**Micro FPV racing quadcopter, 110 mm class**

**Who and why**
- Pilots who race through small gates in halls and gardens, steering by live video from the craft.
- They crash every session and want to repair at the field.

**Product**
- An open-frame quadcopter with four two-inch propellers, a camera and radio, ready to fly once a battery is strapped on.
- 5,000 a year.

**Size and mass**
- 110 mm between diagonal motors.
- Spinning propellers stay within a 145 mm square.
- At most 90 g without battery.

**Performance**
- 6 N of total static thrust on a fresh three-cell pack.
- About 310 W peak electrical power at 12.6 V.
- Carries a two- or three-cell lithium polymer pack of up to 45 g.

**Must fit**
- Battery connector: XT30.
- Camera: 19 mm wide, one M2 thread in each side. Its tilt must be settable from level to at least 35° up without touching the frame.
- Replacement boards: M2 holes on a 20 × 20 mm square.
- Replacement motors: four M2 screws on a 9 mm circle.
- Replacement propellers: 1.5 mm shaft, two M2 screws 5 mm apart.

**Use and abuse**
- Dry weather, with grass and grit.
- The frame should survive a 100 N blow, up or down, at any motor.
- A propeller must come off with one hex key.

**Radio and safety**
- Control on 2.4 GHz, analogue video on 5.8 GHz. The video transmitter must be type-approved.
- Motors stop when the control link is lost. A low battery gives an audible warning.

**Maker**
- A light precision and electronics shop.
- It has no carbon-fibre sheet and cannot print flexible plastics.

# The design

**What the gates and crashes ask for**

I add up the pieces as I go. An estimate by groups gives 80 g dry, and a piece-by-piece count comes nearer 89 g, so I work with 89 g. With a 45 g pack the craft weighs 134 g, or 1.31 N. The required 6 N is then 4.6 times its weight, or 1.5 N from each propeller.

In flight an arm sees only that 1.5 N. The crash case is 100 N at the same place, so the crash decides the arms.

**A square X in a 145 mm square**

With a 110 mm diagonal, a square layout puts neighbouring motors 77.8 mm apart. The propellers sweep about 52 mm, so the outline is 130 mm. A stretched layout of 95 by 55 mm has the same diagonal, but it grows to 147 mm and leaves only 3 mm between side-by-side propellers. The square wins.

The camera sits between the front propellers. Its side plates reach 11 mm from the centreline, which leaves nearly 2 mm to the blade tips. A 2.5-inch propeller, 63.5 mm across, would strike them.

The battery hangs below. On top, it would foul the video antenna and cover the window to the transmitter. Two 2 mm EPDM pads hold the pack clear of the 1.1 mm screw heads, and the pilot slides it along them to trim the balance.

**One plate for four arms**

Separate arms would be cheaper to replace, but each needs its own screws and an overlap in the middle. I make body and arms as one plate, and accept that a broken arm costs the whole plate.

The rear arms, the worse pair, are about 6.8 mm wide at the root, 29 mm from the motor axis. In 2.5 mm phenolic laminate their section modulus would be 6.8 × 2.5² / 6 = 7.1 mm³. Thrust would give 1.5 × 29 / 7.1 = 6 MPa, which is easy. A 100 N blow would give about 410 MPa, and phenolic breaks near 100 MPa, so such an arm fails at about 24 N.

To hold that blow in phenolic the plate would need to be about 5.1 mm thick. It would then weigh about 21 g and take the craft to 92 g, past the limit. Carbon, about five times as strong, would do at 2.5 mm, but the shop has no such sheet. The bottom plate is therefore 3.2 mm glass-epoxy with its weave along the arms: 410 × (2.5 / 3.2)² = 250 MPa, against about 340 MPa at break. It weighs about 18 g, 8 g more than 2.5 mm phenolic, and takes M2 × 5 motor screws. The top plate and the camera plates carry no motors and are phenolic.

All frame plates are routed. A round cutter leaves round corners, so the tab slots have relieved corners.

**Winding the motor for the plug**

Each propeller is driven directly by a brushless outrunner, 14 mm across and wound for 4,500 rpm/V. That gives 60 / (2π × 4,500) = 2.12 mN·m per amp.

- The propeller takes 8.9 mN·m at 45,000 rpm. The motor gives this at 4.6 A, after 0.4 A of idle current. That is its rated point.
- A fresh pack reaches 48,000 rpm. Torque rises with speed squared to 10.1 mN·m, still below the 12.1 mN·m peak at 6.1 A.

A hotter 7,500 rpm/V winding would turn the propeller past 60,000 rpm on 11.1 V. It would need at least 15.8 mN·m, or over 12 A a motor. Four of them would pull 50 A through a plug good for 30 A.

The stator is a bought pack of thirty 0.2 mm sheets, glued round an aluminium 7075 tube. Two 1.5 × 4 × 2 mm shielded bearings sit in the tube's ends. Thrust passes from the bell into the shaft, then through an E-clip and shim to the lower bearing. The clip lies in a 4.5 mm hole in the arm.

The bell is a turned 7075 cap pressed into a mild steel ring. The ring is 0.75 mm thick behind the magnets, because it carries their flux.

**Propellers that come off with one key**

Two M2 screws clamp each propeller to its bell. At 10,000 a year of each hand, injection moulding in polycarbonate is the natural process. The screws carry a dry nylon patch, because liquid thread lock would crack the hub.

**Three boards in 20 mm**

Three aluminium posts set the plates 20 mm apart. Between them stand the speed controller, flight controller and bought video transmitter, on four M2 × 22 screws that end 1.2 mm below the top plate. Pin headers join the boards. Loose wires would take room and could be pinched.

The peak draw is 4 × 6.1 + 0.5 = 24.9 A, inside the plug's 30 A. The speed controller's 12 A transistors see half their rating. Transistors and leads add about 0.05 Ω to each motor circuit, so at the rated 4.6 A they lose about 4 × 4.6² × 0.05 = 4 W, before switching losses. The propeller wash must carry that away. In still air the board could overheat. A temperature sensor in the middle of the board therefore throttles all four motors back together, at a limit set by test. It never cuts below half thrust: 3 N is still 2.3 times the loaded weight, enough to land.

**A camera that tilts without hitting the deck**

One M2 screw on each side is both pivot and clamp. A third screw runs in an arc slot whose ends stop the tilt at 0° and 40°. On the way, the camera's rear board dips to 0.1 mm above the bottom plate's upper face, so I notch the plate's nose 17 mm wide beneath it.

The third screw needs a second threaded hole in one side of the camera. A camera with pivots only still fits, but has no stop.

**Leads, aerials and the tail**

Three leads run along each arm through a sleeve and a cloth wrap. The camera's wires lie in a loop that pays out as it tilts.

A tail holder on the rear post carries the buzzer and both receiver antenna tubes. The battery leads are tied to it, so a pull on the plug does not reach the solder on the board. Flexible plastic would be the easy choice. In sintered PA12 the holder needs slits so that its sockets can spring.

The video antenna's lead is hooked into the top plate's window, and a dab of glue behind its plug takes any pull.

**Building and mending it**

1. Build the motors and screw them to the arms from below.
2. Fit the receiver, then lock the stack screws to the plate with tapped spacers. The screws then guide the boards onto their headers.
3. Add posts, tail holder and camera cage.
4. Close with the top plate and three screws.
5. Fit antennas, propellers and battery pads.

A motor change needs soldering, because connectors on twelve leads would add mass and bulk.

**Check against the brief**

- Motor diagonal 110 mm: met. Outline: met, 130 mm. The two-inch-class propellers sweep about 52 mm.
- Mass: to be weighed. The estimate is 80 g by groups and about 89 g by pieces, only 1 g inside the limit. That count takes the speed and flight controllers as bare boards. Their components must be added, and the posts and top plate lightened if the sum passes 90 g.
- Thrust 6 N: to be tested. The estimate is 1.5 N a propeller at 48,000 rpm, 6.0 N in all, with no margin. If it falls short, the propeller needs more pitch.
- Power: met, 24.9 A × 12.6 V = 314 W.
- Pack and XT30: met. Even two cells at 7.4 V give about 31,000 rpm and, from 1.3 N at 45,000 rpm, 4 × 1.3 × (31 / 45)² = 2.5 N, 1.9 times the loaded weight.
- Camera width and tilt: met, 0 to 40°. The stop needs the extra hole.
- Board, motor and propeller fittings: met, with M2 holes 20 × 20 mm, on a 9 mm circle, and 5 mm apart round a 1.5 mm shaft.
- Repair at the field: missed for motors and the speed controller, which need a soldering iron, and a broken arm means a new plate. Open: either the motor leads get plugs, or the buyer must agree to soldering, which I have yet to ask.
- 100 N blow: met by calculation. A rear arm sees about 250 MPa and breaks near 340 MPa.
- Propeller off with one key: met, 1.3 mm hex.
- Grass and grit: to be tested. In the motors, only the bearings are shielded.
- Type-approved transmitter: met, bought as a module. Both radio bands: met.
- Link-loss stop and low-pack buzzer: provided, to be tested.

Two further risks remain. The speed controller's temperature must be measured on a first sample. There is also no switch or fuse, so pulling the plug is the only way to isolate the craft. Whether that is enough is a question for the buyer before release.

design.py (build123d, millimetres) builds the pieces and their assembly, and ends with product, the parts list, where each made piece names the folder of its shop programs. Its other words: bodies: what moves as one, the first standing still; joins: how the copies of a body hold; joints: a tree, each at 0 in the pose drawn; holds_by: the pair that keeps a setting, or hand, or load; stops: copies that meet at the end of a range; cables: drawn only; order: each copy with the way it comes from, and how far; show: about six seconds of the product at work; in_place: wound, tied or threaded where it sits; yearly: how many are made in a year; spec: the ratings, loads, sizes and flows of such a product; drives: what moves each axis; tools: tool points with their payload; balances: it walks, flies, swims or balances. Part 1 of 2:

FILE: design.py
"""Two-inch FPV racing quadcopter, 110 mm between diagonal motors. The nose points to -y."""
import math

from build123d import *


UP = (Align.CENTER, Align.CENTER, Align.MIN)
SIDES = (-1, 1)

# M2 button head screws
M2, M2_PITCH, M2_CLEAR = 2, 0.4, 2.1
HEAD_D, HEAD_H, KEY_AF = 3.8, 1.1, 1.3
MOTOR_SCREW, FRAME_SCREW, PROP_SCREW, STACK_SCREW, CAMERA_SCREW = 5, 6, 7, 22, 5  # lengths

# Frame
WHEELBASE = 110
ARM = WHEELBASE / 2
BOTTOM_T, TOP_T, CHEEK_T = 3.2, 2, 1.5
POST_D, POST_H, POST_THREAD, POST_DRILLED = 4.5, 20, 5.5, 7
BATTERY_PAD, BATTERY_PAD_T, BATTERY_PAD_Y = (15, 10), 2, 14  # thicker than the screw heads, which must not touch the pack
BELLY = BATTERY_PAD_T
DECK = BELLY + BOTTOM_T
CEILING = DECK + POST_H
ROOF = CEILING + TOP_T
REAR_POST_Y = 26.3
POSTS = [(-14, -15), (14, -15), (0, REAR_POST_Y)]
BAY = 19  # micro camera standard
CHEEK_X = (BAY + CHEEK_T) / 2
TAB_L, TAB_PLAY, RELIEF_D = 5.4, 0.1, 1.1
PINCH = 0.04  # each shoulder of a camera plate stands proud of the posts, so that the frame screws clamp it
TOP_TAB_Y, NOTCH_Y, NOTCH_END = -17.2, -25.5, -27.3
BOTTOM_TAB_Y = -24
# Outlines are corners (x, y, radius) of the +x half, from tail to nose
TOP_HALF = [(0, 30.5, 1), (2.6, 28.9, 2), (8.4, 28.9, 3), (10.3, 24.5, 8), (11.3, 20.3, 6), (15.6, 14.6, 8), (15.7, 7.6, 10), (13, 1, 10),
            (13.4, -5.3, 10), (19.3, -14.8, 4), (15.3, -20.7, 10), (12.2, NOTCH_END, 0.5), (8.3, NOTCH_END, 0.6), (7.5, -24.5, 3)]
TOP_THROAT = [(7, -18.3, 1.5), (-2, -18.3, 0.6), (-2, -15.3, 1.4), (-5, -15.3, 1.4), (-5.1, -18, 2), (-7, -21.3, 3)]
TOP_WINDOW = [(0, 2.1, 12), (7.4, 4.4, 1.2), (4.9, 21.9, 1.2), (-1.7, 21.9, 1.4), (-1.7, 18.8, 1.4), (0.9, 18.8, 0.8), (1.3, 19.8, 0.6),
              (3, 19.8, 1), (3.2, 15.9, 1.6), (-5.4, 15.9, 1.2), (-7.4, 4.4, 1.2)]  # its hook holds the video antenna
TOP_VENT = [(8.8, 17.5, 0.9), (11, 17.3, 1), (13.5, 12.4, 4), (12.9, 6.1, 0.9), (10.9, 6.1, 0.9)]
TOP_CHEVRON = [(10.3, -6, 1), (7.2, -12.6, 1.2), (0, -8.6, 1), (-7.2, -12.6, 1.2), (-10.3, -6, 1)]
TIE_SLOT, TIE_AT = (3.9, 2.6), (5.6, 25.4)
ARM_HALF = [(30, 3.3, 40), (45.5, 3.4, 8), (51.5, 8.3, 6), (59, 8.2, 6), (63.4, 3.4, 6)]  # along the arm, across it, radius
TAIL_HALF = [(4.5, 31, 3), (9, 27, 6), (13.6, 18.4, 3)]
WAIST = [(15.4, 10.4, 10), (15.4, -10.4, 10)]
NOSE_NOTCH_X = 8.5  # the camera's bare rear board swings through this notch
NOSE_HALF = [(14, -19, 3), (13.4, -29, 3), (NOSE_NOTCH_X, -33.6, 1), (NOSE_NOTCH_X, -28, 2)]
STRAP_SLOT, STRAP_X, STRAP_W, STRAP_T = (12, 2), 11, 10, 0.8
BELLY_WINDOW, PAD_R = (10, 17), 3
MOTOR_PCD, CLIP_RELIEF = 9, 4.5  # 11xx motor face, 4 x M2
PIVOT_Y, PIVOT_Z = -32.5, 16.1
STOP_R, STOP_ANGLE = 4.2, -60  # the camera's second screw, from its pivot and from straight behind it
NOSE_R = 14.3
CHEEK_BACK, CHEEK_TIP, CHEEK_CHIN = -12.5, (-47, 13.6), (-38, 10.6)
GILLS, GILL_L, GILL_W, GILL_SLANT = [(-39.9, 18.1), (-36.3, 19.8), (-32.6, 21.7)], 5.6, 1.6, 68
CHEEK_WINDOWS = [[(-26, 22.1, 1), (-17, 22.1, 1), (-17, 14.1, 1), (-23, 14.1, 1)], [(-23.5, 11.4, 1), (-17, 11.4, 1), (-17, 7.9, 1), (-26, 7.9, 1)]]

# 1106 outrunner, 9 teeth and 12 poles. Heights count from the underside of its base; the leads leave toward -x.
MOTOR_D, FLANGE_H, RIM_H, RIM_BORE, FOOT_W = 14, 2.2, 0.6, 12.4, 4.8
TUBE_D, TUBE_TOP, SEAT_D, STATOR_Z, TUBE_BORE = 5, 10.7, 5.8, 3.6, 3.3
BEARING_BORE, BEARING_D, BEARING_W, RACE_D, BALL_D, BALLS = 1.5, 4, 2, 2.2, 0.7, 7  # 681X ZZ
BEARING_SEAT = BEARING_D - 0.01  # light press
SHAFT_D, SHAFT_L, SHAFT_Z = BEARING_BORE - 0.01, 18.8, -1.5  # slides through both inner rings
SHIM_D, SHIM_T, CLIP_D, CLIP_T, GROOVE_D, GROOVE_W = 2.2, 0.2, 3, 0.3, 1.2, 0.4  # DIN 6799 1.2
STATOR_D, STATOR_BORE, YOKE_D, TEETH, TOOTH_W, SHOE_X, SLOT_GAP = 11, 5.04, 6.6, 9, 1.1, 4.9, 1
LAMINATION_T, LAMINATIONS, ROOT_R, INDEX_D = 0.2, 30, 0.2, 0.6
COAT_T, COAT_BORE = 0.1, 6  # slot insulation
STACK_H = LAMINATIONS * LAMINATION_T
COIL_BUILD = (0.55, 0.9)  # at the yoke, at the shoe
RING_Z, RING_H = 2.4, 8.5
RING_BORE, RING_SEAT, RING_SEAT_H = 12.5, 13, 1.8  # 0.75 of iron behind the magnets, and a wider seat for the cap's spigot
POLES, MAGNET_ARC, MAGNET_H, AIR_GAP, BOND = 12, 24, 6.5, 0.15, 0.02
COMB_H, COMB_PLAY = 0.7, 0.2  # teeth of the cap that space the magnets; degrees of play on each flank
CAP_Z = RING_Z + RING_H
CAP_H, CAP_RIM_H, CAP_HUB_D, CAP_RIM_D, SPIGOT_H, SPIGOT_BORE = 2.4, 0.5, 7.4, 13.2, 1, 12
SPOKES, SPOKE_W, FLUTE_D, FLUTE_DEPTH, WINDOW_R = 4, 2.4, 1, 0.25, 0.8
PRESS = 0.02  # interference on a diameter
PROP_Z = CAP_Z + CAP_H

# 2040 three-blade propeller
HUB_D, HUB_H, HUB_DRAFT, PROP_PCD, PILOT_D, PROP_HOLE = 9.4, 5, 0.5, 5, 1.55, 2.2  # T-mount: 1.5 mm pilot, 2 x M2 at 5 mm
HUB_CORE_D, HUB_CORE_H, HUB_CORE_Y = 2.2, 3.8, 2.6
BLADES, BLADE_EDGE, NOSE, CAMBER = 3, 0.4, 0.09, 0.05
# Sections: radius, trailing edge (y, z), leading edge (y, z), thickness; thick enough to fill
BLADE = [(2, (-2.7, 0.6), (3.5, 4.1), 1.4), (6, (-3.5, 0.9), (4.5, 4.1), 1.35), (10, (-3.8, 1.1), (4.9, 4.3), 1.3), (14, (-3.8, 1.2), (4.9, 4.3), 1.25),
         (18, (-3.9, 1.2), (4.6, 4.2), 1.2), (22, (-4.4, 1), (3.7, 3.8), 1.2), (26, (-5.7, 0.45), (1.5, 2.7), 1.2)]
BLADE_TIP = [(20.4, 5.2), (23.6, 2.6), (25.1, -1.5), (25.4, -6.2)]
# Name, direction of the arm, sense (1 anticlockwise from above), angle of the first blade
ROTORS = [("rear right", 135, -1, -25), ("front right", 225, 1, 178), ("rear left", 45, 1, -67), ("front left", 315, -1, 68)]
LEAD_D, LEAD_PITCH, SLEEVE_T, SLEEVE_L, SLEEVE_AT = 1.1, 1.15, 0.25, 9, 43.2
LEAD_Z = SLEEVE_T + LEAD_D / 2
WRAP_AT, WRAP_L, WRAP_T = 30, 6, 0.25

# Board stack, 20 x 20 mm M2 standard
STACK_Y, STACK_PITCH, BOARD_W, BOARD_R, BOARD_HOLE = 5, 20, 29, 2.5, 2.2
STACK_HOLES = [(i * STACK_PITCH / 2, j * STACK_PITCH / 2) for i in SIDES for j in SIDES]
ESC_T, BOARD_T = 1.2, 1
SPACER_D, SPACERS = 4, (3, 5, 5)
ESC_Z = DECK + SPACERS[0]
FC_Z = ESC_Z + ESC_T + SPACERS[1]
VTX_Z = FC_Z + BOARD_T + SPACERS[2]
NUT_AF, NUT_H = 4, 1.6
# Places on the boards, from the middle of the stack
PHASE_X, PHASE_PITCH = 13.1, 2.8
BATTERY_PADS, CAPACITOR_PADS = [(-0.8, 12.6), (-5.4, 12.6)], [(3.9, 12.9), (6.4, 12.9)]  # plus, minus
BATTERY_HOLE, BATTERY_CORE_D = 2, 1.7
HEADER_PITCH, HEADER_W, HEADER_H, HEADER_PIN, HEADER_FREE = 1.27, 2, 1, 0.4, 0.6  # 1.27 mm board-to-board standard
HEADER_HOLE, HEADER_TAIL, HEADER_FOOT, HEADER_FOOT_T, FUNNEL = 0.65, 2, 1.75, 0.15, 0.3
ESC_HEADER_AT, ESC_HEADER_PINS, VTX_HEADER_AT, VTX_HEADER_PINS = (0, -11.8), 6, (-2.5, 11.8), 4
PORT_3, PORT_2 = (5, 4.25, 2.9), (4, 4.25, 2.9)  # JST SH standard, 3 and 2 ways
CAMERA_PORT_AT = (3.5, -9.6)
RECEIVER_PORT_AT, BUZZER_PORT_AT = (-3.5, -9.6), (4, 9.6)
UFL_AT, UFL_H, UFL_D = (-0.2, 8), 1.25, 2  # U.FL standard
BUTTON, BUTTON_AT, PLUNGER_D = (3.4, 2.6, 0.9), (5.3, 10.2), 1.5
PROCESSOR_W, PROCESSOR_AT, RADIO_W, RADIO_AT, CHIP_H = 3, (4.2, 5.8), 6, (-2.5, -7), 0.8
CHIP_CAPACITOR, CHIP_CAPACITORS = (0.8, 1.6, 0.8), [(6.8, 6), (-4.2, 7.2), (-4, 9.4), (1.9, 4)]
HEAT_PAD_W, HEAT_PAD_AT = 2.2, (-2.3, 5.4)
WIRE_D, AERIAL_WIRE_D = 0.7, 0.8
LOOP_AT, LOOP_R, LOOP_L, LOOP_FALL, LOOP_PITCH = (-4.5, -16.2, 18.5), 3.2, 3.5, 1.8, 0.75  # slack of the camera's lead

# Camera, 19 mm micro size. It looks along -y from its pivot.
TILT, TILT_DOWN, TILT_UP = 15, 0, 40
BLOCK_W, BLOCK_H, BLOCK_BACK, BLOCK_FRONT, COLLAR_D, COLLAR_FRONT, BOSS_D, BOSS_THREAD = 12, 14.8, 0.4, -3.5, 13, -4.6, 4.6, 4
LOCK_D, LOCK_L, LENS_D, LENS_FRONT, BARREL_D, GLASS_D = 12.6, 1.6, 12, -10, 8, 3.6
CAMERA_BOARD, CAMERA_BOARD_Y, CAMERA_BOARD_T = (16, 19), 4.1, 1
EAR_D, EAR_AT, EAR_FRONT = 3.8, (7.4, -7.5), -2  # the board's screw bosses, on two opposite corners
CAMERA_SOCKET, CAMERA_SOCKET_AT = (10, 2.8, 4.2), (3, 6.5)
MENU_SOCKET, MENU_SOCKET_AT = (5, 4.2, 3), (-3, -3.5)

# Tail
TUBE_X, TUBE_Y, TUBE_LEAN = 7.3, 35.5, 45  # where a tube leaves the holder
AERIAL_D, AERIAL_BORE, AERIAL_L, AERIAL_IN = 3, 1.8, 47, 9.5
END_CAP_D, END_CAP_L, END_CAP_IN, END_CAP_GRIP = 4, 15, 13, 0.2
SOCKET_D, SOCKET_L, SOCKET_BACK, HOOD_W, HOOD_BACK, HOOD_H = 5.2, 11, 36.8, 11, 37.5, 11
COLLET_D, COLLET_H, COLLET_GRIP_H, COLLET_PLAY = 6.7, POST_H - 0.3, 8, 0.4  # covers the knurl from plate to plate
GRIP, SLIT, LEAD_IN, MOUTH_DEPTH = 0.1, 0.8, 0.3, 2.2  # the slit holes are reamed this much under their post and tubes, and spring open
BUZZER_D, BUZZER_H, BUZZER_PLAY, BUZZER_WIRE_X = 9, 4.2, 0.2, 4
COAX_D, COAX_Z, COAX_FOOT, COAX_LEAN, COAX_L = 1.8, 1.5, 2.6, 19, 22.8
COAX_BEND = 3 * COAX_D
DAB = (4, 3.6, 3.2)  # glue over the lead, under the top plate's hook
DIPOLE_LEAN = 32
DIPOLE = [(0, 0), (1.5, 0), (1.5, 7), (2.7, 7.4), (2.7, 15.6), (1.5, 17.6), (1.5, 28.5), (0, 28.5)]  # radius, length
PLUG_AT = (-2.5, 38, 8)
XT30_W, XT30_H, XT30_L, XT30_PITCH, BATTERY_LEAD_D = 10.2, 5.2, 9.5, 5, 2.2  # XT30 standard
BATTERY_LEAD_Z = ESC_Z + ESC_T + BATTERY_LEAD_D / 2
STRAIN_X, STRAIN_Y, SADDLE_L, SADDLE_T = -6.5, 25.7, 6, 2  # where both battery leads are tied to the tail holder
CABLE_TIE_W, CABLE_TIE_T, CABLE_TIE_HEAD = 2.5, 0.8, (4, 4, 2.8)
CAPACITOR_D, CAPACITOR_L, CAPACITOR_LEG, CAPACITOR_TURN = 6.3, 7, 3.6, -11  # turned away from the rear post
RECEIVER, RECEIVER_Y, TAPE_T = (16, 10, 3.5), -17, 1


def polar(radius, angle):
    return radius * math.cos(math.radians(angle)), radius * math.sin(math.radians(angle))


def rounded(corners):
    """A face from corners (x, y, radius)."""
    with BuildSketch() as sketch:
        with BuildLine():
            FilletPolyline([c[:2] for c in corners], radius=[c[2] for c in corners], close=True)
        make_face()
    face = sketch.face()
    return face if face.normal_at().Z > 0 else -face


def other_side(corners):
    return [(-x, y, r) for x, y, r in reversed(corners) if x]


def tab_slot():
    """The slot for a camera plate's tab, with its corners relieved sideways."""
    with BuildSketch() as sketch:
        Rectangle(CHEEK_T + TAB_PLAY, TAB_L + TAB_PLAY)
        with GridLocations(1, TAB_L + TAB_PLAY - RELIEF_D, 1, 2):
            SlotOverall(CHEEK_T + TAB_PLAY + RELIEF_D, RELIEF_D)
    return sketch.sketch


def arm_corners(angle):
    """Clockwise round one arm and its motor pad."""
    edge = ARM_HALF + [(along, -across, r) for along, across, r in reversed(ARM_HALF)]
    c, s = polar(1, angle)
    return [(along * c - across * s, along * s + across * c, r) for along, across, r in edge]


MOTOR_HOLES = [polar(MOTOR_PCD / 2, 45 + 90 * k) for k in range(4)]


def make_bottom_plate():
    half = TAIL_HALF + arm_corners(45) + WAIST + arm_corners(-45) + NOSE_HALF
    outline, slot = rounded(half + other_side(half)), tab_slot()
    with BuildPart() as part:
        with BuildSketch():
            add(outline)
            with Locations((0, STACK_Y)):
                RectangleRounded(*BELLY_WINDOW, PAD_R, mode=Mode.SUBTRACT)
                with GridLocations(2 * STRAP_X, 1, 2, 1):
                    SlotOverall(*STRAP_SLOT, rotation=90, mode=Mode.SUBTRACT)
            with Locations([(side * CHEEK_X, BOTTOM_TAB_Y) for side in SIDES]):
                add(slot, mode=Mode.SUBTRACT)
        extrude(amount=BOTTOM_T)
        with PolarLocations(ARM, 4, 45):
            Hole(CLIP_RELIEF / 2)
            with Locations(MOTOR_HOLES):
                Hole(M2_CLEAR / 2)
        with Locations(POSTS + [(x, y + STACK_Y) for x, y in STACK_HOLES]):
            Hole(M2_CLEAR / 2)
    return part.part


def make_top_plate():
    outline, slot = rounded(TOP_HALF + TOP_THROAT + other_side(TOP_HALF)), tab_slot()
    windows = [rounded(w) for w in (TOP_WINDOW, TOP_CHEVRON, TOP_VENT, other_side(TOP_VENT))]
    with BuildPart() as part:
        with BuildSketch():
            add(outline)
            add(windows, mode=Mode.SUBTRACT)
            with Locations([(side * TIE_AT[0], TIE_AT[1]) for side in SIDES]):
                SlotOverall(*TIE_SLOT, mode=Mode.SUBTRACT)
            with Locations([(side * CHEEK_X, TOP_TAB_Y) for side in SIDES]):
                add(slot, mode=Mode.SUBTRACT)
            with Locations([(side * CHEEK_X, NOTCH_END) for side in SIDES]):
                SlotCenterToCenter(2 * (NOTCH_Y - NOTCH_END), CHEEK_T + TAB_PLAY, rotation=90, mode=Mode.SUBTRACT)
        extrude(amount=TOP_T)
        with Locations(POSTS):
            Hole(M2_CLEAR / 2)
    return part.part


def make_camera_plate():
    """Lies flat: its x is the craft's y, its y the height above the floor."""
    top, low = ([y + side * TAB_L / 2 for side in SIDES] for y in (TOP_TAB_Y, BOTTOM_TAB_Y))
    foot, upper, lower = BELLY + 0.2, CEILING + PINCH, DECK - PINCH
    outline = rounded([(NOTCH_Y, ROOF, 0.2), (NOTCH_Y, upper, 0), (top[0], upper, 0), (top[0], ROOF, 0.2), (top[1], ROOF, 0.2), (top[1], upper, 0),
                       (CHEEK_BACK, upper, 0.8), (CHEEK_BACK, lower, 0.8), (low[1], lower, 0), (low[1], foot, 0.4), (low[0], foot, 0.4), (low[0], lower, 0),
                       (low[0] - 4, lower, 3), (*CHEEK_CHIN, 12), (*CHEEK_TIP, 0.4), (CHEEK_TIP[0] + 0.6, ROOF, NOSE_R - 1)])
    windows = [rounded(w) for w in CHEEK_WINDOWS]
    sink = RELIEF_D / 2
    tilt_arc = CenterArc((PIVOT_Y, PIVOT_Z), STOP_R, STOP_ANGLE - TILT_UP, TILT_UP - TILT_DOWN)
    with BuildPart() as part:
        with BuildSketch():
            add(outline)
            add(windows, mode=Mode.SUBTRACT)
            with Locations(GILLS):
                SlotOverall(GILL_L, GILL_W, rotation=GILL_SLANT, mode=Mode.SUBTRACT)
            SlotArc(tilt_arc, M2_CLEAR, mode=Mode.SUBTRACT)  # its ends stop the camera's tilt
            with Locations((NOTCH_Y + sink, upper), (top[0] - sink, upper), (top[1] + sink, upper), (low[0] - sink, lower), (low[1] + sink, lower)):
                Circle(sink, mode=Mode.SUBTRACT)  # reliefs at the roots of the tabs
        extrude(amount=CHEEK_T)
        with Locations((PIVOT_Y, PIVOT_Z)):
            Hole(M2_CLEAR / 2)
    return part.part


def make_post():  # the diamond knurl that the lathe rolls on is drawn plain
    """Tapped M2 at both ends."""
    with BuildPart() as part:
        Cylinder(POST_D / 2, POST_H, align=UP)
        chamfer(part.edges().filter_by(GeomType.CIRCLE), 0.2)
        with Locations(Plane.XY.offset(POST_H), -Plane.XY):
            Hole(M2 / 2, POST_THREAD)
            Hole((M2 - M2_PITCH) / 2, POST_DRILLED)
    return part.part


def make_battery_pad():
    with BuildPart() as part:
        with BuildSketch():
            RectangleRounded(*BATTERY_PAD, PAD_R)
        extrude(amount=BATTERY_PAD_T)
    return part.part


def make_battery_strap():
    """Through both slots, with its ends lapped underneath. Zero is the underside of the plate."""
    span = 2 * STRAP_X - STRAP_SLOT[1]
    with BuildPart() as part:
        with BuildSketch(Plane.XZ):
            with Locations((0, BOTTOM_T / 2)):
                RectangleRounded(span + 2 * STRAP_T, BOTTOM_T + 2 * STRAP_T, STRAP_T)
                Rectangle(span, BOTTOM_T, mode=Mode.SUBTRACT)
            with Locations((0, -STRAP_T)):
                Rectangle(span - 2, STRAP_T, align=(Align.CENTER, Align.MAX))
        extrude(amount=STRAP_W / 2, both=True)
    return part.part


def base_windows():
    with BuildSketch() as sketch:
        Circle(RIM_BORE / 2)
        for turn in (45, 135):
            Rectangle(2 * MOTOR_D, FOOT_W, rotation=turn, mode=Mode.SUBTRACT)
        fillet(sketch.vertices(), WINDOW_R)
    return sketch.sketch


def base_notches():
    """Under the rim, between the feet."""
    with BuildSketch() as sketch:
        Circle(MOTOR_D)
        for turn in (45, 135):
            Rectangle(3 * MOTOR_D, FOOT_W, rotation=turn, mode=Mode.SUBTRACT)
        fillet(sketch.vertices(), WINDOW_R)
    return sketch.sketch


def make_motor_base():
    windows, notches = base_windows(), base_notches()
    with BuildPart() as part:
        Cylinder(MOTOR_D / 2, FLANGE_H, align=UP)
        Cylinder(SEAT_D / 2, STATOR_Z, align=UP)
        Cylinder(TUBE_D / 2, TUBE_TOP, align=UP)
        Hole(TUBE_BORE / 2)
        with Locations(Plane.XY.offset(TUBE_TOP), -Plane.XY):
            Hole(BEARING_SEAT / 2, BEARING_W)
        mouths = [e for e in part.edges().filter_by(GeomType.CIRCLE) if TUBE_BORE < 2 * e.radius - 0.1 < TUBE_D and not 0.1 < e.arc_center.Z < TUBE_TOP - 0.1]
        chamfer(mouths, 0.1)
        extrude(windows, FLANGE_H, mode=Mode.SUBTRACT)
        extrude(notches, FLANGE_H - RIM_H, mode=Mode.SUBTRACT)
        with Locations(MOTOR_HOLES):
            Hole(M2 / 2)
    return part.part


def stator_section(coat=0):
    """Yoke, teeth and shoes; with coat, grown by that much into the slots."""
    with BuildSketch() as sketch:
        Circle(STATOR_D / 2)
        RegularPolygon(SHOE_X - coat, TEETH, major_radius=False, rotation=180 / TEETH, mode=Mode.SUBTRACT)
        with PolarLocations(STATOR_D / 2, TEETH, 180 / TEETH):
            Rectangle(2, SLOT_GAP - 2 * coat, mode=Mode.SUBTRACT)
        with PolarLocations(0, TEETH):
            Rectangle(SHOE_X + 0.2, TOOTH_W + 2 * coat, align=(Align.MIN, Align.CENTER))
        Circle(YOKE_D / 2 + coat)
        fillet([v for v in sketch.vertices() if abs(math.hypot(v.X, v.Y) - YOKE_D / 2 - coat) < 0.01], ROOT_R - coat)
    return sketch.sketch


def make_lamination_stack():
    """Interlocked in the die to one pack. The notch in its bore clocks it on the winder and in the gluing jig, toward the leads."""
    section = stator_section()
    with BuildPart() as part:
        extrude(section, STACK_H)
        Hole(STATOR_BORE / 2)
        with Locations((-STATOR_BORE / 2, 0)):
            Hole(INDEX_D / 2)
    return part.part


def make_stator_coat():
    """Epoxy in the slots and on both end faces; the seat, the bore and the faces of the shoes stay bare."""
    coated, bare = stator_section(COAT_T), stator_section()
    with BuildPart() as part:
        with BuildSketch(Plane.XY.offset(-COAT_T)):
            add(coated)
        extrude(amount=STACK_H + 2 * COAT_T)
        extrude(bare, STACK_H, mode=Mode.SUBTRACT)
        Hole(COAT_BORE / 2)
    return part.part


def make_winding():
    """Nine coils, their crossovers and the three phase ends. Zero is the underside of the motor."""
    middle, root, shoe = STATOR_Z + STACK_H / 2, YOKE_D / 2 + COAT_T + 0.05, SHOE_X - COAT_T - 0.02
    wide, high = TOOTH_W + 2 * COAT_T, STACK_H + 2 * COAT_T
    with BuildPart() as coil:
        for x, build in zip((root, shoe), COIL_BUILD):
            with BuildSketch(Plane.YZ.offset(x)), Locations((0, middle)):
                RectangleRounded(wide + 2 * build, high + 2 * build, build + 0.2)
        loft()
        with Locations((0, 0, middle)):
            Box(STATOR_D, wide + 0.04, high + 0.04, mode=Mode.SUBTRACT)
    with BuildPart() as part:
        with PolarLocations(0, TEETH):
            add(coil.part)
        with BuildSketch(Plane.XY.offset(STATOR_Z - 0.9)):
            Circle(shoe)
            Circle(shoe - 0.7, mode=Mode.SUBTRACT)
        extrude(amount=0.4)
        with Locations([(-shoe + 0.3, k * LEAD_PITCH * 0.75, LEAD_Z - 0.3) for k in (-1, 0, 1)]):
            Cylinder(0.22, STATOR_Z - LEAD_Z - 0.4, align=UP)
    return part.part


def cap_flute():
    """The ball-milled groove along a spoke on +x."""
    hub, rim = Vector(CAP_HUB_D / 2, 0, CAP_H), Vector(CAP_RIM_D / 2, 0, CAP_RIM_H)
    way = (rim - hub).normalized()
    lift = Vector(-way.Z, 0, way.X) * (FLUTE_D / 2 - FLUTE_DEPTH)
    return hub + way * 1 + lift, rim - way * 0.7 + lift


def cap_windows():
    with BuildSketch() as sketch:
        Circle(SPIGOT_BORE / 2 - 0.05)
        Circle(CAP_HUB_D / 2 - 0.3, mode=Mode.SUBTRACT)
        for turn in (0, 90):
            Rectangle(2 * MOTOR_D, SPOKE_W, rotation=turn, mode=Mode.SUBTRACT)
        fillet(sketch.vertices(), WINDOW_R)
    return sketch.sketch


def magnet_notch():
    """The room for one magnet between two teeth of the comb."""
    with BuildSketch() as sketch:
        Polygon((0, 0), polar(MOTOR_D, -COMB_PLAY), polar(MOTOR_D, MAGNET_ARC + COMB_PLAY), align=None)
        Circle(SPIGOT_BORE / 4, mode=Mode.SUBTRACT)
    return sketch.sketch


def make_bell_cap():
    """Zero is the shoulder that the rotor ring is pressed against."""
    windows, notch = cap_windows(), magnet_notch()
    start, end = cap_flute()
    spigot, low = (RING_SEAT + PRESS) / 2, -SPIGOT_H - COMB_H
    with BuildPart() as flute:
        with BuildSketch(Plane(start, x_dir=end - start, z_dir=(0, 1, 0))):
            with Locations(((end - start).length / 2, 0)):
                SlotCenterToCenter((end - start).length, FLUTE_D)
            split(bisect_by=Plane.XZ)
        revolve(axis=Axis(start, end - start))
    with BuildPart() as part:
        with BuildSketch(Plane.XZ):
            Polygon((0, 0), (SPIGOT_BORE / 2, 0), (SPIGOT_BORE / 2, low), (spigot - 0.15, low), (spigot, low + 0.15), (spigot, 0), (MOTOR_D / 2, 0),
                    (MOTOR_D / 2, CAP_RIM_H - 0.15), (MOTOR_D / 2 - 0.15, CAP_RIM_H), (CAP_RIM_D / 2, CAP_RIM_H), (CAP_HUB_D / 2, CAP_H), (0, CAP_H), align=None)
        revolve(axis=Axis.Z)
        with BuildSketch(Plane.XY.offset(low)), PolarLocations(0, POLES):
            add(notch)
        extrude(amount=COMB_H, mode=Mode.SUBTRACT)
        extrude(windows, CAP_H, mode=Mode.SUBTRACT)
        with PolarLocations(0, SPOKES):
            add(flute.part, mode=Mode.SUBTRACT)
        Hole((SHAFT_D - PRESS) / 2)
        with PolarLocations(PROP_PCD / 2, 2):
            Hole(M2 / 2)
    return part.part


def make_rotor_ring():
    with BuildPart() as part:
        Cylinder(MOTOR_D / 2, RING_H, align=UP)
        Hole(RING_BORE / 2)
        with Locations((0, 0, RING_H)):
            Hole(RING_SEAT / 2, RING_SEAT_H)
        with Locations((0, 0, RING_H - RING_SEAT_H)):
            Cone(RING_BORE / 2, RING_SEAT / 2, (RING_SEAT - RING_BORE) / 2, align=(Align.CENTER, Align.CENTER, Align.MAX), mode=Mode.SUBTRACT)
        chamfer(part.edges().filter_by(GeomType.CIRCLE).group_by(Axis.Z)[-1], 0.1)
    return part.part


def make_magnet():
    with BuildPart() as part:
        with BuildSketch(Plane.XZ):
            inner, outer = STATOR_D / 2 + AIR_GAP, RING_BORE / 2 - BOND
            with Locations((inner, 0)):
                Rectangle(outer - inner, MAGNET_H, align=Align.MIN)
        revolve(axis=Axis.Z, revolution_arc=MAGNET_ARC)
    return part.part


GROOVE_Z = -SHIM_T - GROOVE_W - SHAFT_Z


def make_shaft():
    with BuildPart() as part:
        Cylinder(SHAFT_D / 2, SHAFT_L, align=UP)
        chamfer(part.edges().filter_by(GeomType.CIRCLE), 0.15)
        with BuildSketch(Plane.XY.offset(GROOVE_Z)):
            Circle(SHAFT_D)
            Circle(GROOVE_D / 2, mode=Mode.SUBTRACT)
        extrude(amount=GROOVE_W, mode=Mode.SUBTRACT)
    return part.part


def make_ring(outside, bore, height):
    """Shims, spacers and tubes."""
    with BuildPart() as part:
        Cylinder(outside / 2, height, align=UP)
        Hole(bore / 2)
    return part.part


def make_bearing_outer():
    """Outer ring with its raceway and both shields."""
    with BuildPart() as part:
        with BuildSketch(Plane.XZ):
            with Locations((RACE_D / 2 + 0.05, 0.1)):
                Rectangle(0.7, BEARING_W - 0.2, align=Align.MIN)
            with Locations((BEARING_D / 2, 0)):
                Rectangle(0.4, BEARING_W, align=(Align.MAX, Align.MIN))
            with Locations((0, BEARING_W / 2)):
                Rectangle(BEARING_D - 0.8, BEARING_W - 0.5, mode=Mode.SUBTRACT)
            with Locations(((BEARING_D + BEARING_BORE) / 4, BEARING_W / 2)):
                Circle(BALL_D / 2 + 0.01, mode=Mode.SUBTRACT)
        revolve(axis=Axis.Z)
    return part.part


def make_bearing_inner():
    """Inner ring with its balls."""
    with BuildPart() as part:
        Cylinder(RACE_D / 2, BEARING_W, align=UP)
        Hole(BEARING_BORE / 2)
        with Locations((0, 0, BEARING_W / 2)), PolarLocations((BEARING_D + BEARING_BORE) / 4, BALLS):
            Sphere(BALL_D / 2)
    return part.part


def make_clip():
    with BuildPart() as part:
        with BuildSketch():
            Circle(CLIP_D / 2)
            Circle(GROOVE_D / 2, mode=Mode.SUBTRACT)
            Polygon((0, 0.5), (0.5, 0.5), (CLIP_D / 2, 0.9), (CLIP_D / 2, -0.9), (0.5, -0.5), (0, -0.5), align=None, mode=Mode.SUBTRACT)
        extrude(amount=CLIP_T)
    return part.part


def blade_line(section, t, face=0, hand=1):
    """The point (y, z) at t of the chord from the trailing edge: on the camber line, or on the upper (1) or lower (-1) face."""
    _, (y0, z0), (y1, z1), thick = section
    swell = math.sqrt(1 - (1 - min(max(min(t, 1 - t), 0) / NOSE, 1)) ** 2)
    z = z0 + (z1 - z0) * t + 4 * CAMBER * (y1 - y0) * t * (1 - t) + face * (BLADE_EDGE + (thick - BLADE_EDGE) * swell) / 2
    return hand * (y0 + (y1 - y0) * t), z


def make_propeller(hand):
    """hand 1 turns anticlockwise from above, -1 clockwise. Zero is the face that sits on the bell."""
    chord = [(1 - math.cos(math.pi * k / 16)) / 2 for k in range(17)]
    tip = [(x, hand * y) for x, y in BLADE_TIP]
    with BuildPart() as blade:
        for section in BLADE:
            upper, lower = ([blade_line(section, t, face, hand) for t in chord] for face in (1, -1))
            with BuildSketch(Plane.YZ.offset(section[0])):
                with BuildLine():
                    Spline(upper)
                    Line(upper[-1], lower[-1])
                    Spline(lower[::-1])
                    Line(lower[0], upper[0])
                make_face()
        loft()
        with BuildSketch():
            with BuildLine():
                Spline(tip)
                Polyline(tip[-1], (30, tip[-1][1]), (30, tip[0][1]), tip[0])
            make_face()
            Circle(HUB_D / 2 - 0.5)
        extrude(amount=2 * HUB_H, both=True, mode=Mode.SUBTRACT)
    with BuildPart() as part:
        Cone(HUB_D / 2, HUB_D / 2 - HUB_H * math.tan(math.radians(HUB_DRAFT)), HUB_H, align=UP)
        Hole(PILOT_D / 2)
        with PolarLocations(PROP_PCD / 2, 2):
            Hole(PROP_HOLE / 2)
        with PolarLocations(HUB_CORE_Y, 2, 90):
            Cone(HUB_CORE_D / 2, HUB_CORE_D / 2 - 0.1, HUB_CORE_H, align=UP, mode=Mode.SUBTRACT)
        with PolarLocations(0, BLADES):
            add(blade.part)
    return part.part


def make_propeller_ccw():
    return make_propeller(1)


def make_propeller_cw():
    return make_propeller(-1)


def header_row(at, pins):
    return [(at[0] + (k - (pins - 1) / 2) * HEADER_PITCH, at[1]) for k in range(pins)]


def make_board(thickness, *drilled):
    """drilled: places and diameter of each further set of holes."""
    with BuildPart() as part:
        with BuildSketch():
            RectangleRounded(BOARD_W, BOARD_W, BOARD_R)
        extrude(amount=thickness)
        for places, d in ((STACK_HOLES, BOARD_HOLE), *drilled):
            with Locations(places):
                Hole(d / 2)
    return part.part


def make_speed_controller():
    return make_board(ESC_T, (BATTERY_PADS, BATTERY_HOLE), (header_row(ESC_HEADER_AT, ESC_HEADER_PINS), HEADER_HOLE))


def make_flight_controller():
    return make_board(BOARD_T, (header_row(VTX_HEADER_AT, VTX_HEADER_PINS), HEADER_HOLE))


def make_video_transmitter():
    return make_board(BOARD_T)


def make_button():
    with BuildPart() as part:
        Box(*BUTTON, align=UP)
        fillet(part.edges().filter_by(Axis.Z), 0.3)
        Cylinder(PLUNGER_D / 2, BUTTON[2] + 0.6, align=UP)
    return part.part


def make_chip(width):
    """A square package with a row of solder toes on each side."""
    with BuildPart() as part:
        Box(width, width, CHIP_H, align=UP)
        with PolarLocations(width / 2, 4), GridLocations(1, 0.5, 1, 2 * width - 2):
            Box(0.5, 0.25, 0.2, align=UP)
    return part.part


def make_chip_capacitor():
    with BuildPart() as part:
        Box(*CHIP_CAPACITOR, align=UP)
        fillet(part.edges().filter_by(Axis.Y), 0.1)
    return part.part


def make_heat_pad():
    """Bare copper with the amplifier's thermal vias."""
    with BuildPart() as part:
        Box(HEAT_PAD_W, HEAT_PAD_W, 0.1, align=UP)
        with GridLocations(0.7, 0.7, 3, 3):
            Hole(0.15)
    return part.part


def aerial_seat(side):
    """At the foot of an antenna tube, with z along it. Zero is the underside of the top plate at the rear post."""
    return Location((side * TUBE_X, TUBE_Y - REAR_POST_Y, 0), (-TUBE_LEAN, 0, 0)) * Location((0, 0, -AERIAL_IN))


BUZZER_SEAT = Location((0, HOOD_BACK - REAR_POST_Y - BUZZER_H, TOP_T - HOOD_H / 2), (-90, 0, 0))


def make_tail_holder():
    """Its slit collet springs onto the knurled rear post. The plates shut it in, and the top plate's rear point keeps it from turning."""
    back, play = HOOD_BACK - REAR_POST_Y, 0.3
    point, edge = [(x, y - REAR_POST_Y + play) for x, y, _ in TOP_HALF[:2]]
    post, tube, seats = (POST_D - GRIP) / 2, (AERIAL_D - GRIP) / 2, [aerial_seat(side) for side in SIDES]
    saddle = (STRAIN_Y - REAR_POST_Y, BATTERY_LEAD_Z + BATTERY_LEAD_D / 2 - CEILING)
    with BuildPart() as part:
        with Locations([seat * Location((0, 0, AERIAL_IN - SOCKET_L)) for seat in seats]):
            Cylinder(SOCKET_D / 2, SOCKET_L + SOCKET_D, align=UP)
        with BuildSketch(Plane.YZ):
            Polygon((0, 0), (0, -5), (3, -5), (8, 0), align=None)
        extrude(amount=TUBE_X, both=True)
        split(bisect_by=Plane.XY, keep=Keep.BOTTOM)
        split(bisect_by=Plane.XZ.offset(REAR_POST_Y - SOCKET_BACK), keep=Keep.TOP)
        with BuildSketch(Plane.XY.offset(TOP_T)) as hood:
            Polygon((HOOD_W / 2, back), (-HOOD_W / 2, back), (-HOOD_W / 2, edge[1]), (-edge[0], edge[1]), point, edge, (HOOD_W / 2, edge[1]), align=None)
            fillet(hood.vertices().group_by(Axis.Y)[-1], 0.6)
        extrude(amount=-HOOD_H)
        with BuildSketch():
            Rectangle(COLLET_D - 1, point[1] + 1, align=(Align.CENTER, Align.MIN))
        extrude(amount=TOP_T - HOOD_H)
        # Saddle for the battery leads, with a slot for their tie
        with BuildSketch(Plane.XY.offset(saddle[1])):
            with Locations((0, saddle[0])):
                Rectangle(BATTERY_LEAD_D - STRAIN_X, SADDLE_L, align=(Align.MAX, Align.CENTER))
            with Locations((STRAIN_X + BATTERY_LEAD_D, saddle[0])):
                Rectangle(CABLE_TIE_T + 0.1, CABLE_TIE_W + 0.3, align=(Align.MIN, Align.CENTER), mode=Mode.SUBTRACT)
        extrude(amount=SADDLE_T)
        # Collet: only its slit lower end grips
        with Locations((0, 0, -COLLET_H)):
            Cylinder(COLLET_D / 2, COLLET_H, align=UP)
            Cylinder(post, COLLET_H, align=UP, mode=Mode.SUBTRACT)
            Cone(post + LEAD_IN, post, 2 * LEAD_IN, align=UP, mode=Mode.SUBTRACT)
            Box(COLLET_D, SLIT, COLLET_GRIP_H + 2, align=(Align.MIN, Align.CENTER, Align.MIN), mode=Mode.SUBTRACT)
        Hole((POST_D + COLLET_PLAY) / 2, COLLET_H - COLLET_GRIP_H)
        # Tube sockets, slit along the back, with flared mouths
        with Locations(seats):
            Cylinder(tube, AERIAL_IN, align=UP, mode=Mode.SUBTRACT)
            Cylinder(AERIAL_BORE / 2, AERIAL_IN, mode=Mode.SUBTRACT)
            with Locations((0, 0, AERIAL_IN - SOCKET_L)):
                Box(SLIT, SOCKET_D, SOCKET_L + SOCKET_D, align=(Align.CENTER, Align.MIN, Align.MIN), mode=Mode.SUBTRACT)
            with Locations((0, 0, AERIAL_IN - MOUTH_DEPTH)):
                Cone(tube, tube + LEAD_IN, 2 * LEAD_IN, align=UP, mode=Mode.SUBTRACT)
                with Locations((0, 0, 2 * LEAD_IN)):
                    Cylinder(tube + LEAD_IN, AERIAL_IN, align=UP, mode=Mode.SUBTRACT)
        # Buzzer pocket; its wires, with their plug on, slip in from below
        with Locations(BUZZER_SEAT):
            Cylinder((BUZZER_D + BUZZER_PLAY) / 2, BUZZER_H, align=UP, mode=Mode.SUBTRACT)
            with Locations((BUZZER_WIRE_X, -1, BUZZER_H)):
                Box(1, HOOD_H / 2 + 1, 2 * back, align=(Align.CENTER, Align.MIN, Align.MAX), mode=Mode.SUBTRACT)
    return part.part


def make_buzzer():
    with BuildPart() as part:
        Cylinder(BUZZER_D / 2, BUZZER_H, align=UP)
        with Locations((0, 0, BUZZER_H)):
            Hole(0.8, 1)
    return part.part


def make_antenna_tube():
    return make_ring(AERIAL_D, AERIAL_BORE, AERIAL_L)


def make_end_cap():
    with BuildPart() as part:
        Cylinder(END_CAP_D / 2, END_CAP_L, align=UP)
        fillet(part.edges().sort_by(Axis.Z)[-1], END_CAP_D / 2 - 0.2)
        Cylinder((AERIAL_D - END_CAP_GRIP) / 2, END_CAP_IN, align=UP, mode=Mode.SUBTRACT)
    return part.part


def make_antenna_socket():
    with BuildPart() as part:
        Box(2.6, 2.6, 0.35, align=UP)
        Cylinder(UFL_D / 2, UFL_H, align=UP)
    return part.part


def make_antenna_plug():
    """Zero is the board face under the socket, as for the lead."""
    with BuildPart() as part:
        with Locations((0, 0, 0.35)):
            Cylinder(UFL_D / 2 + 0.3, 2, align=UP)
        with Locations((0, 0, COAX_Z)):
            Box(2.2, COAX_FOOT, COAX_D + 0.1, align=(Align.CENTER, Align.MIN, Align.CENTER))
        Cylinder(UFL_D / 2, UFL_H, align=UP, mode=Mode.SUBTRACT)
    return part.part


def make_antenna_lead():
    with BuildPart() as part:
        with BuildLine(Plane.YZ):
            bend = JernArc((COAX_FOOT, COAX_Z), (1, 0), COAX_BEND, 90 - COAX_LEAN)
            PolarLine(bend @ 1, COAX_L, 90 - COAX_LEAN)
        with BuildSketch(Plane.XZ.offset(-COAX_FOOT)), Locations((0, COAX_Z)):
            Circle(COAX_D / 2)
        sweep()
    return part.part


def coax_end():
    along, up = polar(1, 90 - COAX_LEAN)
    return COAX_FOOT + COAX_BEND * up + COAX_L * along, COAX_Z + COAX_BEND * (1 - along) + COAX_L * up


def make_glue_dab():
    """Bonds the lead to the board just behind the plug, which then takes no pull."""
    lead = make_antenna_lead()
    with BuildPart() as part:
        with Locations((0, COAX_FOOT, 0)):
            Box(*DAB, align=(Align.CENTER, Align.MIN, Align.MIN))
        fillet(part.edges().filter_by(Axis.Y).group_by(Axis.Z)[-1], DAB[0] / 2 - 0.2)
        add(lead, mode=Mode.SUBTRACT)
    return part.part


def make_dipole():
    with BuildPart() as part:
        with BuildSketch(Plane.XZ) as profile:
            Polygon(*DIPOLE, align=None)
            fillet([v for v in profile.vertices() if 10 < v.Y < 20], 1.5)
        revolve(axis=Axis.Z)
        with Locations(Rot(DIPOLE_LEAN - COAX_LEAN, 0, 0)):
            Cylinder(COAX_D / 2, 2, align=(Align.CENTER, Align.CENTER, Align.MAX), mode=Mode.SUBTRACT)
    return part.part


def make_screw(length):
    """M2 button head. Zero is the face that bears on the work."""
    with BuildPart() as part:
        with BuildSketch(Plane.XZ):
            with BuildLine():
                Polyline((1, HEAD_H), (0, HEAD_H), (0, -length), (M2 / 2 - 0.2, -length), (M2 / 2, 0.2 - length), (M2 / 2, 0), (HEAD_D / 2, 0), (HEAD_D / 2, 0.25))
                RadiusArc((HEAD_D / 2, 0.25), (1, HEAD_H), -1.6)
            make_face()
        revolve(axis=Axis.Z)
        with BuildSketch(Plane.XY.offset(HEAD_H)):
            RegularPolygon(KEY_AF / 2, 6, major_radius=False)
        extrude(amount=-0.8, mode=Mode.SUBTRACT)
    return part.part


def make_camera_housing():
    with BuildPart() as part:
        with BuildSketch(Plane.XZ.offset(-BLOCK_BACK)):
            RectangleRounded(BLOCK_W, BLOCK_H, 1)
        extrude(amount=BLOCK_BACK - BLOCK_FRONT)
        fillet(part.faces().sort_by(Axis.Y)[0].edges(), 0.3)
        with BuildSketch(Plane.XZ):
            Circle(COLLAR_D / 2)
        extrude(amount=-COLLAR_FRONT)
        with BuildSketch(Plane.YZ):
            with Locations((-0.5, 0)):
                SlotOverall(BOSS_D + 1, BOSS_D)
        extrude(amount=BAY / 2, both=True)
        with BuildSketch(Plane.XZ.offset(-CAMERA_BOARD_Y)):
            for side in SIDES:
                SlotCenterPoint((side * (EAR_AT[0] - 1.2), side * (EAR_AT[1] + 1.2)), (side * EAR_AT[0], side * EAR_AT[1]), EAR_D)
        extrude(amount=CAMERA_BOARD_Y - EAR_FRONT)
        with BuildSketch(Plane.YZ.offset(BAY / 2)):
            SlotCenterPoint(polar(STOP_R * 0.7, STOP_ANGLE), polar(STOP_R, STOP_ANGLE), EAR_D)
        extrude(amount=-BOSS_THREAD)
        with BuildSketch(Plane.XZ.offset(-BLOCK_BACK)):
            Rectangle(BLOCK_W - 0.4, CAMERA_BOARD[1])
        extrude(amount=-CAMERA_BOARD_Y, mode=Mode.SUBTRACT)
        with BuildSketch(Plane.XZ.offset(-BLOCK_BACK)):
            Circle(BARREL_D / 2)
        extrude(amount=BLOCK_BACK - COLLAR_FRONT, mode=Mode.SUBTRACT)
        with Locations(Plane.YZ.offset(BAY / 2), (-Plane.YZ).offset(BAY / 2), Plane.YZ.offset(BAY / 2).location * Pos(*polar(STOP_R, STOP_ANGLE))):
            Hole(M2 / 2, BOSS_THREAD)
    return part.part


def make_camera_lens():
    """Barrel, knurled lock ring and hood."""
    ring_front = -COLLAR_FRONT + LOCK_L
    with BuildPart() as part:
        with BuildSketch(Plane.XZ.offset(-COLLAR_FRONT)):
            Circle(LOCK_D / 2)
            with PolarLocations(LOCK_D / 2, 40):
                Rectangle(0.5, 0.5, rotation=45, mode=Mode.SUBTRACT)
        extrude(amount=LOCK_L)
        with BuildSketch():
            Polygon((0, -1), (BARREL_D / 2, -1), (BARREL_D / 2, -ring_front - 0.3), (LENS_D / 2, -ring_front - 0.3), (LENS_D / 2, LENS_FRONT + 0.4), (LENS_D / 2 - 0.4, LENS_FRONT),
                    (LENS_D / 2 - 0.9, LENS_FRONT), (LENS_D / 2 - 1.1, LENS_FRONT + 0.4), (0, LENS_FRONT + 0.4), align=None)
        revolve(axis=Axis.Y)
    return part.part


def make_camera_glass():
    face = LENS_FRONT + 0.4
    with BuildPart() as part:
        with BuildSketch():
            with BuildLine():
                Polyline((0, face - 0.75), (0, face), (LENS_D / 2 - 1.15, face), (LENS_D / 2 - 1.15, face - 0.15), (GLASS_D / 2, face - 0.55), (GLASS_D / 2 - 0.2, face - 0.3))
                RadiusArc((GLASS_D / 2 - 0.2, face - 0.3), (0, face - 0.75), 3.1)
            make_face()
        revolve(axis=Axis.Y)
    return part.part


def make_camera_boards():
    """Sensor board, the two headers behind it, and the rear board."""
    with BuildPart() as part:
        with BuildSketch(Plane.XZ.offset(-BLOCK_BACK)):
            Rectangle(BLOCK_W - 0.6, BLOCK_H + 1)
        extrude(amount=-CAMERA_BOARD_T)
        with BuildSketch(Plane.XZ.offset(-BLOCK_BACK)), GridLocations(1, BLOCK_H - 1.5, 1, 2):
            Rectangle(BLOCK_W - 1.4, 2)
        extrude(amount=BLOCK_BACK - CAMERA_BOARD_Y)
        with BuildSketch(Plane.XZ.offset(-CAMERA_BOARD_Y)):
            RectangleRounded(*CAMERA_BOARD, 1)
        extrude(amount=-CAMERA_BOARD_T)
    return part.part


def make_camera_pins():
    """The bare row of header pins on top."""
    with BuildPart() as part:
        with Locations((0, BLOCK_BACK + CAMERA_BOARD_T, (BLOCK_H + 0.5) / 2)):
            with GridLocations(1, 1, 10, 1):
                Box(0.4, CAMERA_BOARD_Y - BLOCK_BACK - CAMERA_BOARD_T, 0.4, align=(Align.CENTER, Align.MIN, Align.MIN))
            Box(BLOCK_W - 2, 0.4, 0.2, align=(Align.CENTER, Align.MIN, Align.MIN))
    return part.part


def make_socket(size):
    """A white wire-to-board socket that stands on y = 0 and opens to +y, with a plain mouth set slightly low."""
    wide, deep, high = size
    with BuildPart() as part:
        Box(wide, deep, high, align=(Align.CENTER, Align.MIN, Align.CENTER))
        with Locations((0, 0.8, -0.2)):
            Box(wide - 1.2, deep, high - 1.4, align=(Align.CENTER, Align.MIN, Align.CENTER), mode=Mode.SUBTRACT)
    return part.part


def make_plug(size):
    wide, deep, high = size
    with BuildPart() as part:
        with Locations((0, 0.8, -0.2)):
            Box(wide - 1.2, deep - 0.3, high - 1.4 + PRESS, align=(Align.CENTER, Align.MIN, Align.CENTER))
    return part.part


def make_battery_plug():
    """XT30 shell with its keying round; the leads enter at y = 0."""
    with BuildPart() as part:
        with BuildSketch(Plane.XZ) as shell:
            Rectangle(XT30_W, XT30_H)
            fillet(shell.vertices().group_by(Axis.X)[0], 2.2)
            fillet(shell.vertices().group_by(Axis.X)[-1], 0.6)
        extrude(amount=-XT30_L)
        with BuildSketch(Plane.XZ.offset(-XT30_L)):
            offset(shell.sketch_local, -0.6)
        extrude(amount=6, mode=Mode.SUBTRACT)
        with BuildSketch(Plane.XZ.offset(-1.5)):
            add(shell.sketch_local)
            offset(shell.sketch_local, -0.25, mode=Mode.SUBTRACT)
        extrude(amount=-1.5, mode=Mode.SUBTRACT)
        with BuildSketch(Plane.XZ.offset(-3)), GridLocations(XT30_W + 1.2, 1, 2, 1):
            Circle(0.9)  # finger grooves
        extrude(amount=-5, mode=Mode.SUBTRACT)
    return part.part

def make_battery_lead(side):
    """The plus (1) or minus (-1) lead: from its pad, straight through the tie, and in an S to the plug, whose round side is minus."""
    x, y = BATTERY_PADS[side < 0]
    radius, end = BATTERY_LEAD_D / 2, Vector(PLUG_AT) + (side * XT30_PITCH / 2, 0, 0)
    tie = [Vector(STRAIN_X + side * radius, STRAIN_Y + k * CABLE_TIE_W / 2, BATTERY_LEAD_Z) for k in SIDES]
    with BuildPart() as part:
        with BuildLine():
            first = TangentArc(tie[0], (x, y + STACK_Y, BATTERY_LEAD_Z), tangent=(0, -1, 0))
            Line(tie)
            TangentArc(tie[1], (tie[1] + end) / 2, tangent=(0, 1, 0))
            TangentArc(end, (tie[1] + end) / 2, tangent=(0, -1, 0))
        with BuildSketch(Plane(first @ 1, z_dir=first % 1)):
            Circle(radius)
        sweep()
        with Locations(on_stack((x, y), ESC_Z)):
            Cylinder(BATTERY_CORE_D / 2, ESC_T + radius, align=UP)  # the tinned end in its hole
    return part.part


def make_cable_tie():
    """Round both battery leads and the saddle above them. Zero is between the leads."""
    radius = BATTERY_LEAD_D / 2
    with BuildPart() as part:
        with BuildSketch(Plane.XZ):
            inside = SlotCenterToCenter(BATTERY_LEAD_D, BATTERY_LEAD_D, mode=Mode.PRIVATE) + Rectangle(2 * BATTERY_LEAD_D, radius + SADDLE_T, align=(Align.CENTER, Align.MIN), mode=Mode.PRIVATE)
            offset(inside, CABLE_TIE_T)
            add(inside, mode=Mode.SUBTRACT)
        extrude(amount=CABLE_TIE_W / 2, both=True)
        with Locations((0, 0, -radius - CABLE_TIE_T / 2)):
            Box(*CABLE_TIE_HEAD, align=(Align.CENTER, Align.CENTER, Align.MAX))
    return part.part


def make_sleeve():
    with BuildPart() as part:
        with BuildSketch(Plane.YZ):
            SlotCenterToCenter(2 * LEAD_PITCH, LEAD_D + 2 * SLEEVE_T)
            SlotCenterToCenter(2 * LEAD_PITCH, LEAD_D, mode=Mode.SUBTRACT)
        extrude(amount=SLEEVE_L / 2, both=True)
    return part.part


def make_wrap():
    """Cloth tape round an arm and its three leads. Zero is on the arm's upper face."""
    arm, leads, top = ARM_HALF[1][1] + 0.1, LEAD_PITCH + LEAD_D / 2, LEAD_Z + LEAD_D / 2
    with BuildPart() as part:
        with BuildSketch(Plane.YZ):
            inside = Polygon((-arm, -BOTTOM_T), (arm, -BOTTOM_T), (arm, 0), (leads, top), (-leads, top), (-arm, 0), align=None, mode=Mode.PRIVATE)
            offset(inside, WRAP_T)
            add(inside, mode=Mode.SUBTRACT)
        extrude(amount=WRAP_L / 2, both=True)
    return part.part


def make_nut(height):
    with BuildPart() as part:
        with BuildSketch():
            RegularPolygon(NUT_AF / 2, 6, major_radius=False)
            Circle(M2 / 2, mode=Mode.SUBTRACT)
        extrude(amount=height)
    return part.part


def make_header(pins, gap):
    """Through-hole pins with pointed tips."""
    with BuildPart() as part:
        with Locations((0, 0, -HEADER_TAIL)), GridLocations(HEADER_PITCH, 1, pins, 1):
            Box(HEADER_PIN, HEADER_PIN, HEADER_TAIL + gap - 1, align=UP)
        chamfer(part.edges().group_by(Axis.Z)[-1], HEADER_PIN / 3)
        Box(pins * HEADER_PITCH, HEADER_W, HEADER_H, align=UP)
    return part.part


def make_header_socket(pins, gap):
    """Surface-mounted on staggered feet, with a funnel at each mouth."""
    height, row = gap - HEADER_H - HEADER_FREE, header_row((0, 0), pins)
    with BuildPart() as part:
        Box(pins * HEADER_PITCH, HEADER_W, height, align=UP)
        with Locations([(x, SIDES[k % 2] * HEADER_FOOT / 2) for k, (x, _) in enumerate(row)]):
            Box(HEADER_PIN, HEADER_FOOT, HEADER_FOOT_T, align=UP)
        with Locations((0, 0, 0.5)), Locations(row):
            Box(HEADER_PIN, HEADER_PIN, gap, align=UP, mode=Mode.SUBTRACT)
        chamfer([edge for mouth in part.faces().sort_by(Axis.Z)[-1].inner_wires() for edge in mouth.edges()], FUNNEL)
    return part.part


def make_capacitor():
    """Lies along +y behind the speed controller; zero is between the tips of its legs, on the pads."""
    with BuildPart() as part:
        with BuildSketch(Plane.XZ.offset(-CAPACITOR_LEG)), Locations((0, 0.25)):
            Circle(CAPACITOR_D / 2)
        extrude(amount=-CAPACITOR_L)
        fillet(part.edges().filter_by(GeomType.CIRCLE), 0.4)
        with GridLocations(CAPACITOR_PADS[1][0] - CAPACITOR_PADS[0][0], 1, 2, 1):
            Box(0.5, CAPACITOR_LEG, 0.5, align=(Align.CENTER, Align.MIN, Align.MIN))
    return part.part


def make_receiver():
    with BuildPart() as part:
        Box(*RECEIVER, align=UP)
        fillet(part.edges().filter_by(Axis.Y), 0.8)
    return part.part


def make_tape():
    with BuildPart() as part:
        Box(RECEIVER[0] - 2, RECEIVER[1], TAPE_T, align=UP)
    return part.part


def motor_at(arm, turn):
    """Under the motor of that arm, turned to the given angle."""
    return Location((*polar(ARM, arm), DECK), (0, 0, turn))


def on_stack(at, z, turn=(0, 0, 0)):
    return Location((at[0], at[1] + STACK_Y, z), turn)


def phase_pads(arm):
    """The three pads of that arm's motor on the speed controller, from the middle of its side outward."""
    i, j = (math.copysign(1, v) for v in polar(1, arm))
    return [(i * PHASE_X, j * (k + 0.5) * PHASE_PITCH) for k in range(3)]


UNDER = Rot(180, 0, 0)
STATORS = [motor_at(arm, arm) for _, arm, _, _ in ROTORS]
BELLS = [motor_at(arm, blade) for _, arm, _, blade in ROTORS]
ARMS = [Rot(0, 0, arm) for _, arm, _, _ in ROTORS]
CAMERA = Location((0, PIVOT_Y, PIVOT_Z), (-TILT, 0, 0))
CAMERA_SOCKETS = [CAMERA * Pos(x, CAMERA_BOARD_Y + CAMERA_BOARD_T, z) for x, z in (CAMERA_SOCKET_AT, MENU_SOCKET_AT)]
CAMERA_PORT, RECEIVER_PORT, BUZZER_PORT = (on_stack(at, FC_Z + BOARD_T + PORT_3[2] / 2, (0, 0, 180 * (at[1] < 0))) for at in (CAMERA_PORT_AT, RECEIVER_PORT_AT, BUZZER_PORT_AT))
VTX_TOP = VTX_Z + BOARD_T
TAIL = Location((0, REAR_POST_Y, CEILING))
UFL = on_stack(UFL_AT, VTX_TOP)

if __name__ == "__main__":
    cheek, post, base, winding = make_camera_plate(), make_post(), make_motor_base(), make_winding()
    core, coat, chip_capacitor = make_lamination_stack(), make_stator_coat(), make_chip_capacitor()
    cap, ring, magnet, shaft, clip = make_bell_cap(), make_rotor_ring(), make_magnet(), make_shaft(), make_clip()
    outer_ring, inner_ring = make_bearing_outer(), make_bearing_inner()
    shim, nut, pad = make_ring(SHIM_D, BEARING_BORE + 0.05, SHIM_T), make_nut(NUT_H), make_battery_pad()
    low_spacer, middle_spacer, top_spacer = make_nut(SPACERS[0]), *(make_ring(SPACER_D, BOARD_HOLE, height) for height in SPACERS[1:])
    ccw, cw, tube, end_cap, sleeve, wrap = make_propeller_ccw(), make_propeller_cw(), make_antenna_tube(), make_end_cap(), make_sleeve(), make_wrap()
    motor_screw, frame_screw, prop_screw, stack_screw, camera_screw = map(make_screw, (MOTOR_SCREW, FRAME_SCREW, PROP_SCREW, STACK_SCREW, CAMERA_SCREW))
    assembly = Compound(children=[
        Pos(0, 0, BELLY) * make_bottom_plate(),  # Bottom plate-1
        Pos(0, 0, CEILING) * make_top_plate(),  # Top plate-1
        *[Location(Plane.YZ.offset(side * CHEEK_X - CHEEK_T / 2)) * cheek for side in SIDES],  # Camera plate
        *[Pos(x, y, DECK) * post for x, y in POSTS],  # Post
        *[Pos(x, y, BELLY) * UNDER * frame_screw for x, y in POSTS],  # Frame screw
        *[Pos(x, y, ROOF) * frame_screw for x, y in POSTS],  # Frame screw
        *[on_stack((0, side * BATTERY_PAD_Y), 0) * pad for side in SIDES],  # Battery pad
        on_stack((0, 0), BELLY) * make_battery_strap(),  # Battery strap-1
        *[place * base for place in STATORS],  # Motor base
        *[place * Pos(x, y, -BOTTOM_T) * UNDER * motor_screw for place in STATORS for x, y in MOTOR_HOLES],  # Motor screw
        *[place * Pos(0, 0, STATOR_Z) * core for place in STATORS],  # Lamination stack
        *[place * Pos(0, 0, STATOR_Z) * coat for place in STATORS],  # Stator coat
        *[place * winding for place in STATORS],  # Stator winding
        *[place * Pos(0, 0, z) * outer_ring for place in STATORS for z in (0, TUBE_TOP - BEARING_W)],  # Bearing outer ring
        *[place * Pos(0, 0, z) * inner_ring for place in BELLS for z in (0, TUBE_TOP - BEARING_W)],  # Bearing inner ring
        *[place * Pos(0, 0, SHAFT_Z) * shaft for place in BELLS],  # Shaft
        *[place * Pos(0, 0, z) * shim for place in BELLS for z in (-SHIM_T, TUBE_TOP)],  # Shim
        *[place * Pos(0, 0, SHAFT_Z + GROOVE_Z) * clip for place in BELLS],  # Shaft clip
        *[place * Pos(0, 0, CAP_Z) * cap for place in BELLS],  # Bell cap
        *[place * Pos(0, 0, RING_Z) * ring for place in BELLS],  # Rotor ring
        *[place * Location((0, 0, CAP_Z - SPIGOT_H - MAGNET_H), (0, 0, k * 360 / POLES)) * magnet for place in BELLS for k in range(POLES)],  # Magnet
        *[place * Pos(0, 0, PROP_Z) * ccw for place, rotor in zip(BELLS, ROTORS) if rotor[2] > 0],  # Propeller CCW
        *[place * Pos(0, 0, PROP_Z) * cw for place, rotor in zip(BELLS, ROTORS) if rotor[2] < 0],  # Propeller CW
        *[place * Pos(side * PROP_PCD / 2, 0, PROP_Z + HUB_H) * prop_screw for place in BELLS for side in SIDES],  # Propeller screw
        *[arm * Pos(SLEEVE_AT, 0, DECK + LEAD_Z) * sleeve for arm in ARMS],  # Lead sleeve
        *[arm * Pos(WRAP_AT, 0, DECK) * wrap for arm in ARMS],  # Wire wrap
        *[on_stack(at, BELLY) * UNDER * stack_screw for at in STACK_HOLES],  # Stack screw
        *[on_stack(at, DECK) * low_spacer for at in STACK_HOLES],  # Low spacer
        *[on_stack(at, ESC_Z + ESC_T) * middle_spacer for at in STACK_HOLES],  # Middle spacer
        *[on_stack(at, FC_Z + BOARD_T) * top_spacer for at in STACK_HOLES],  # Top spacer
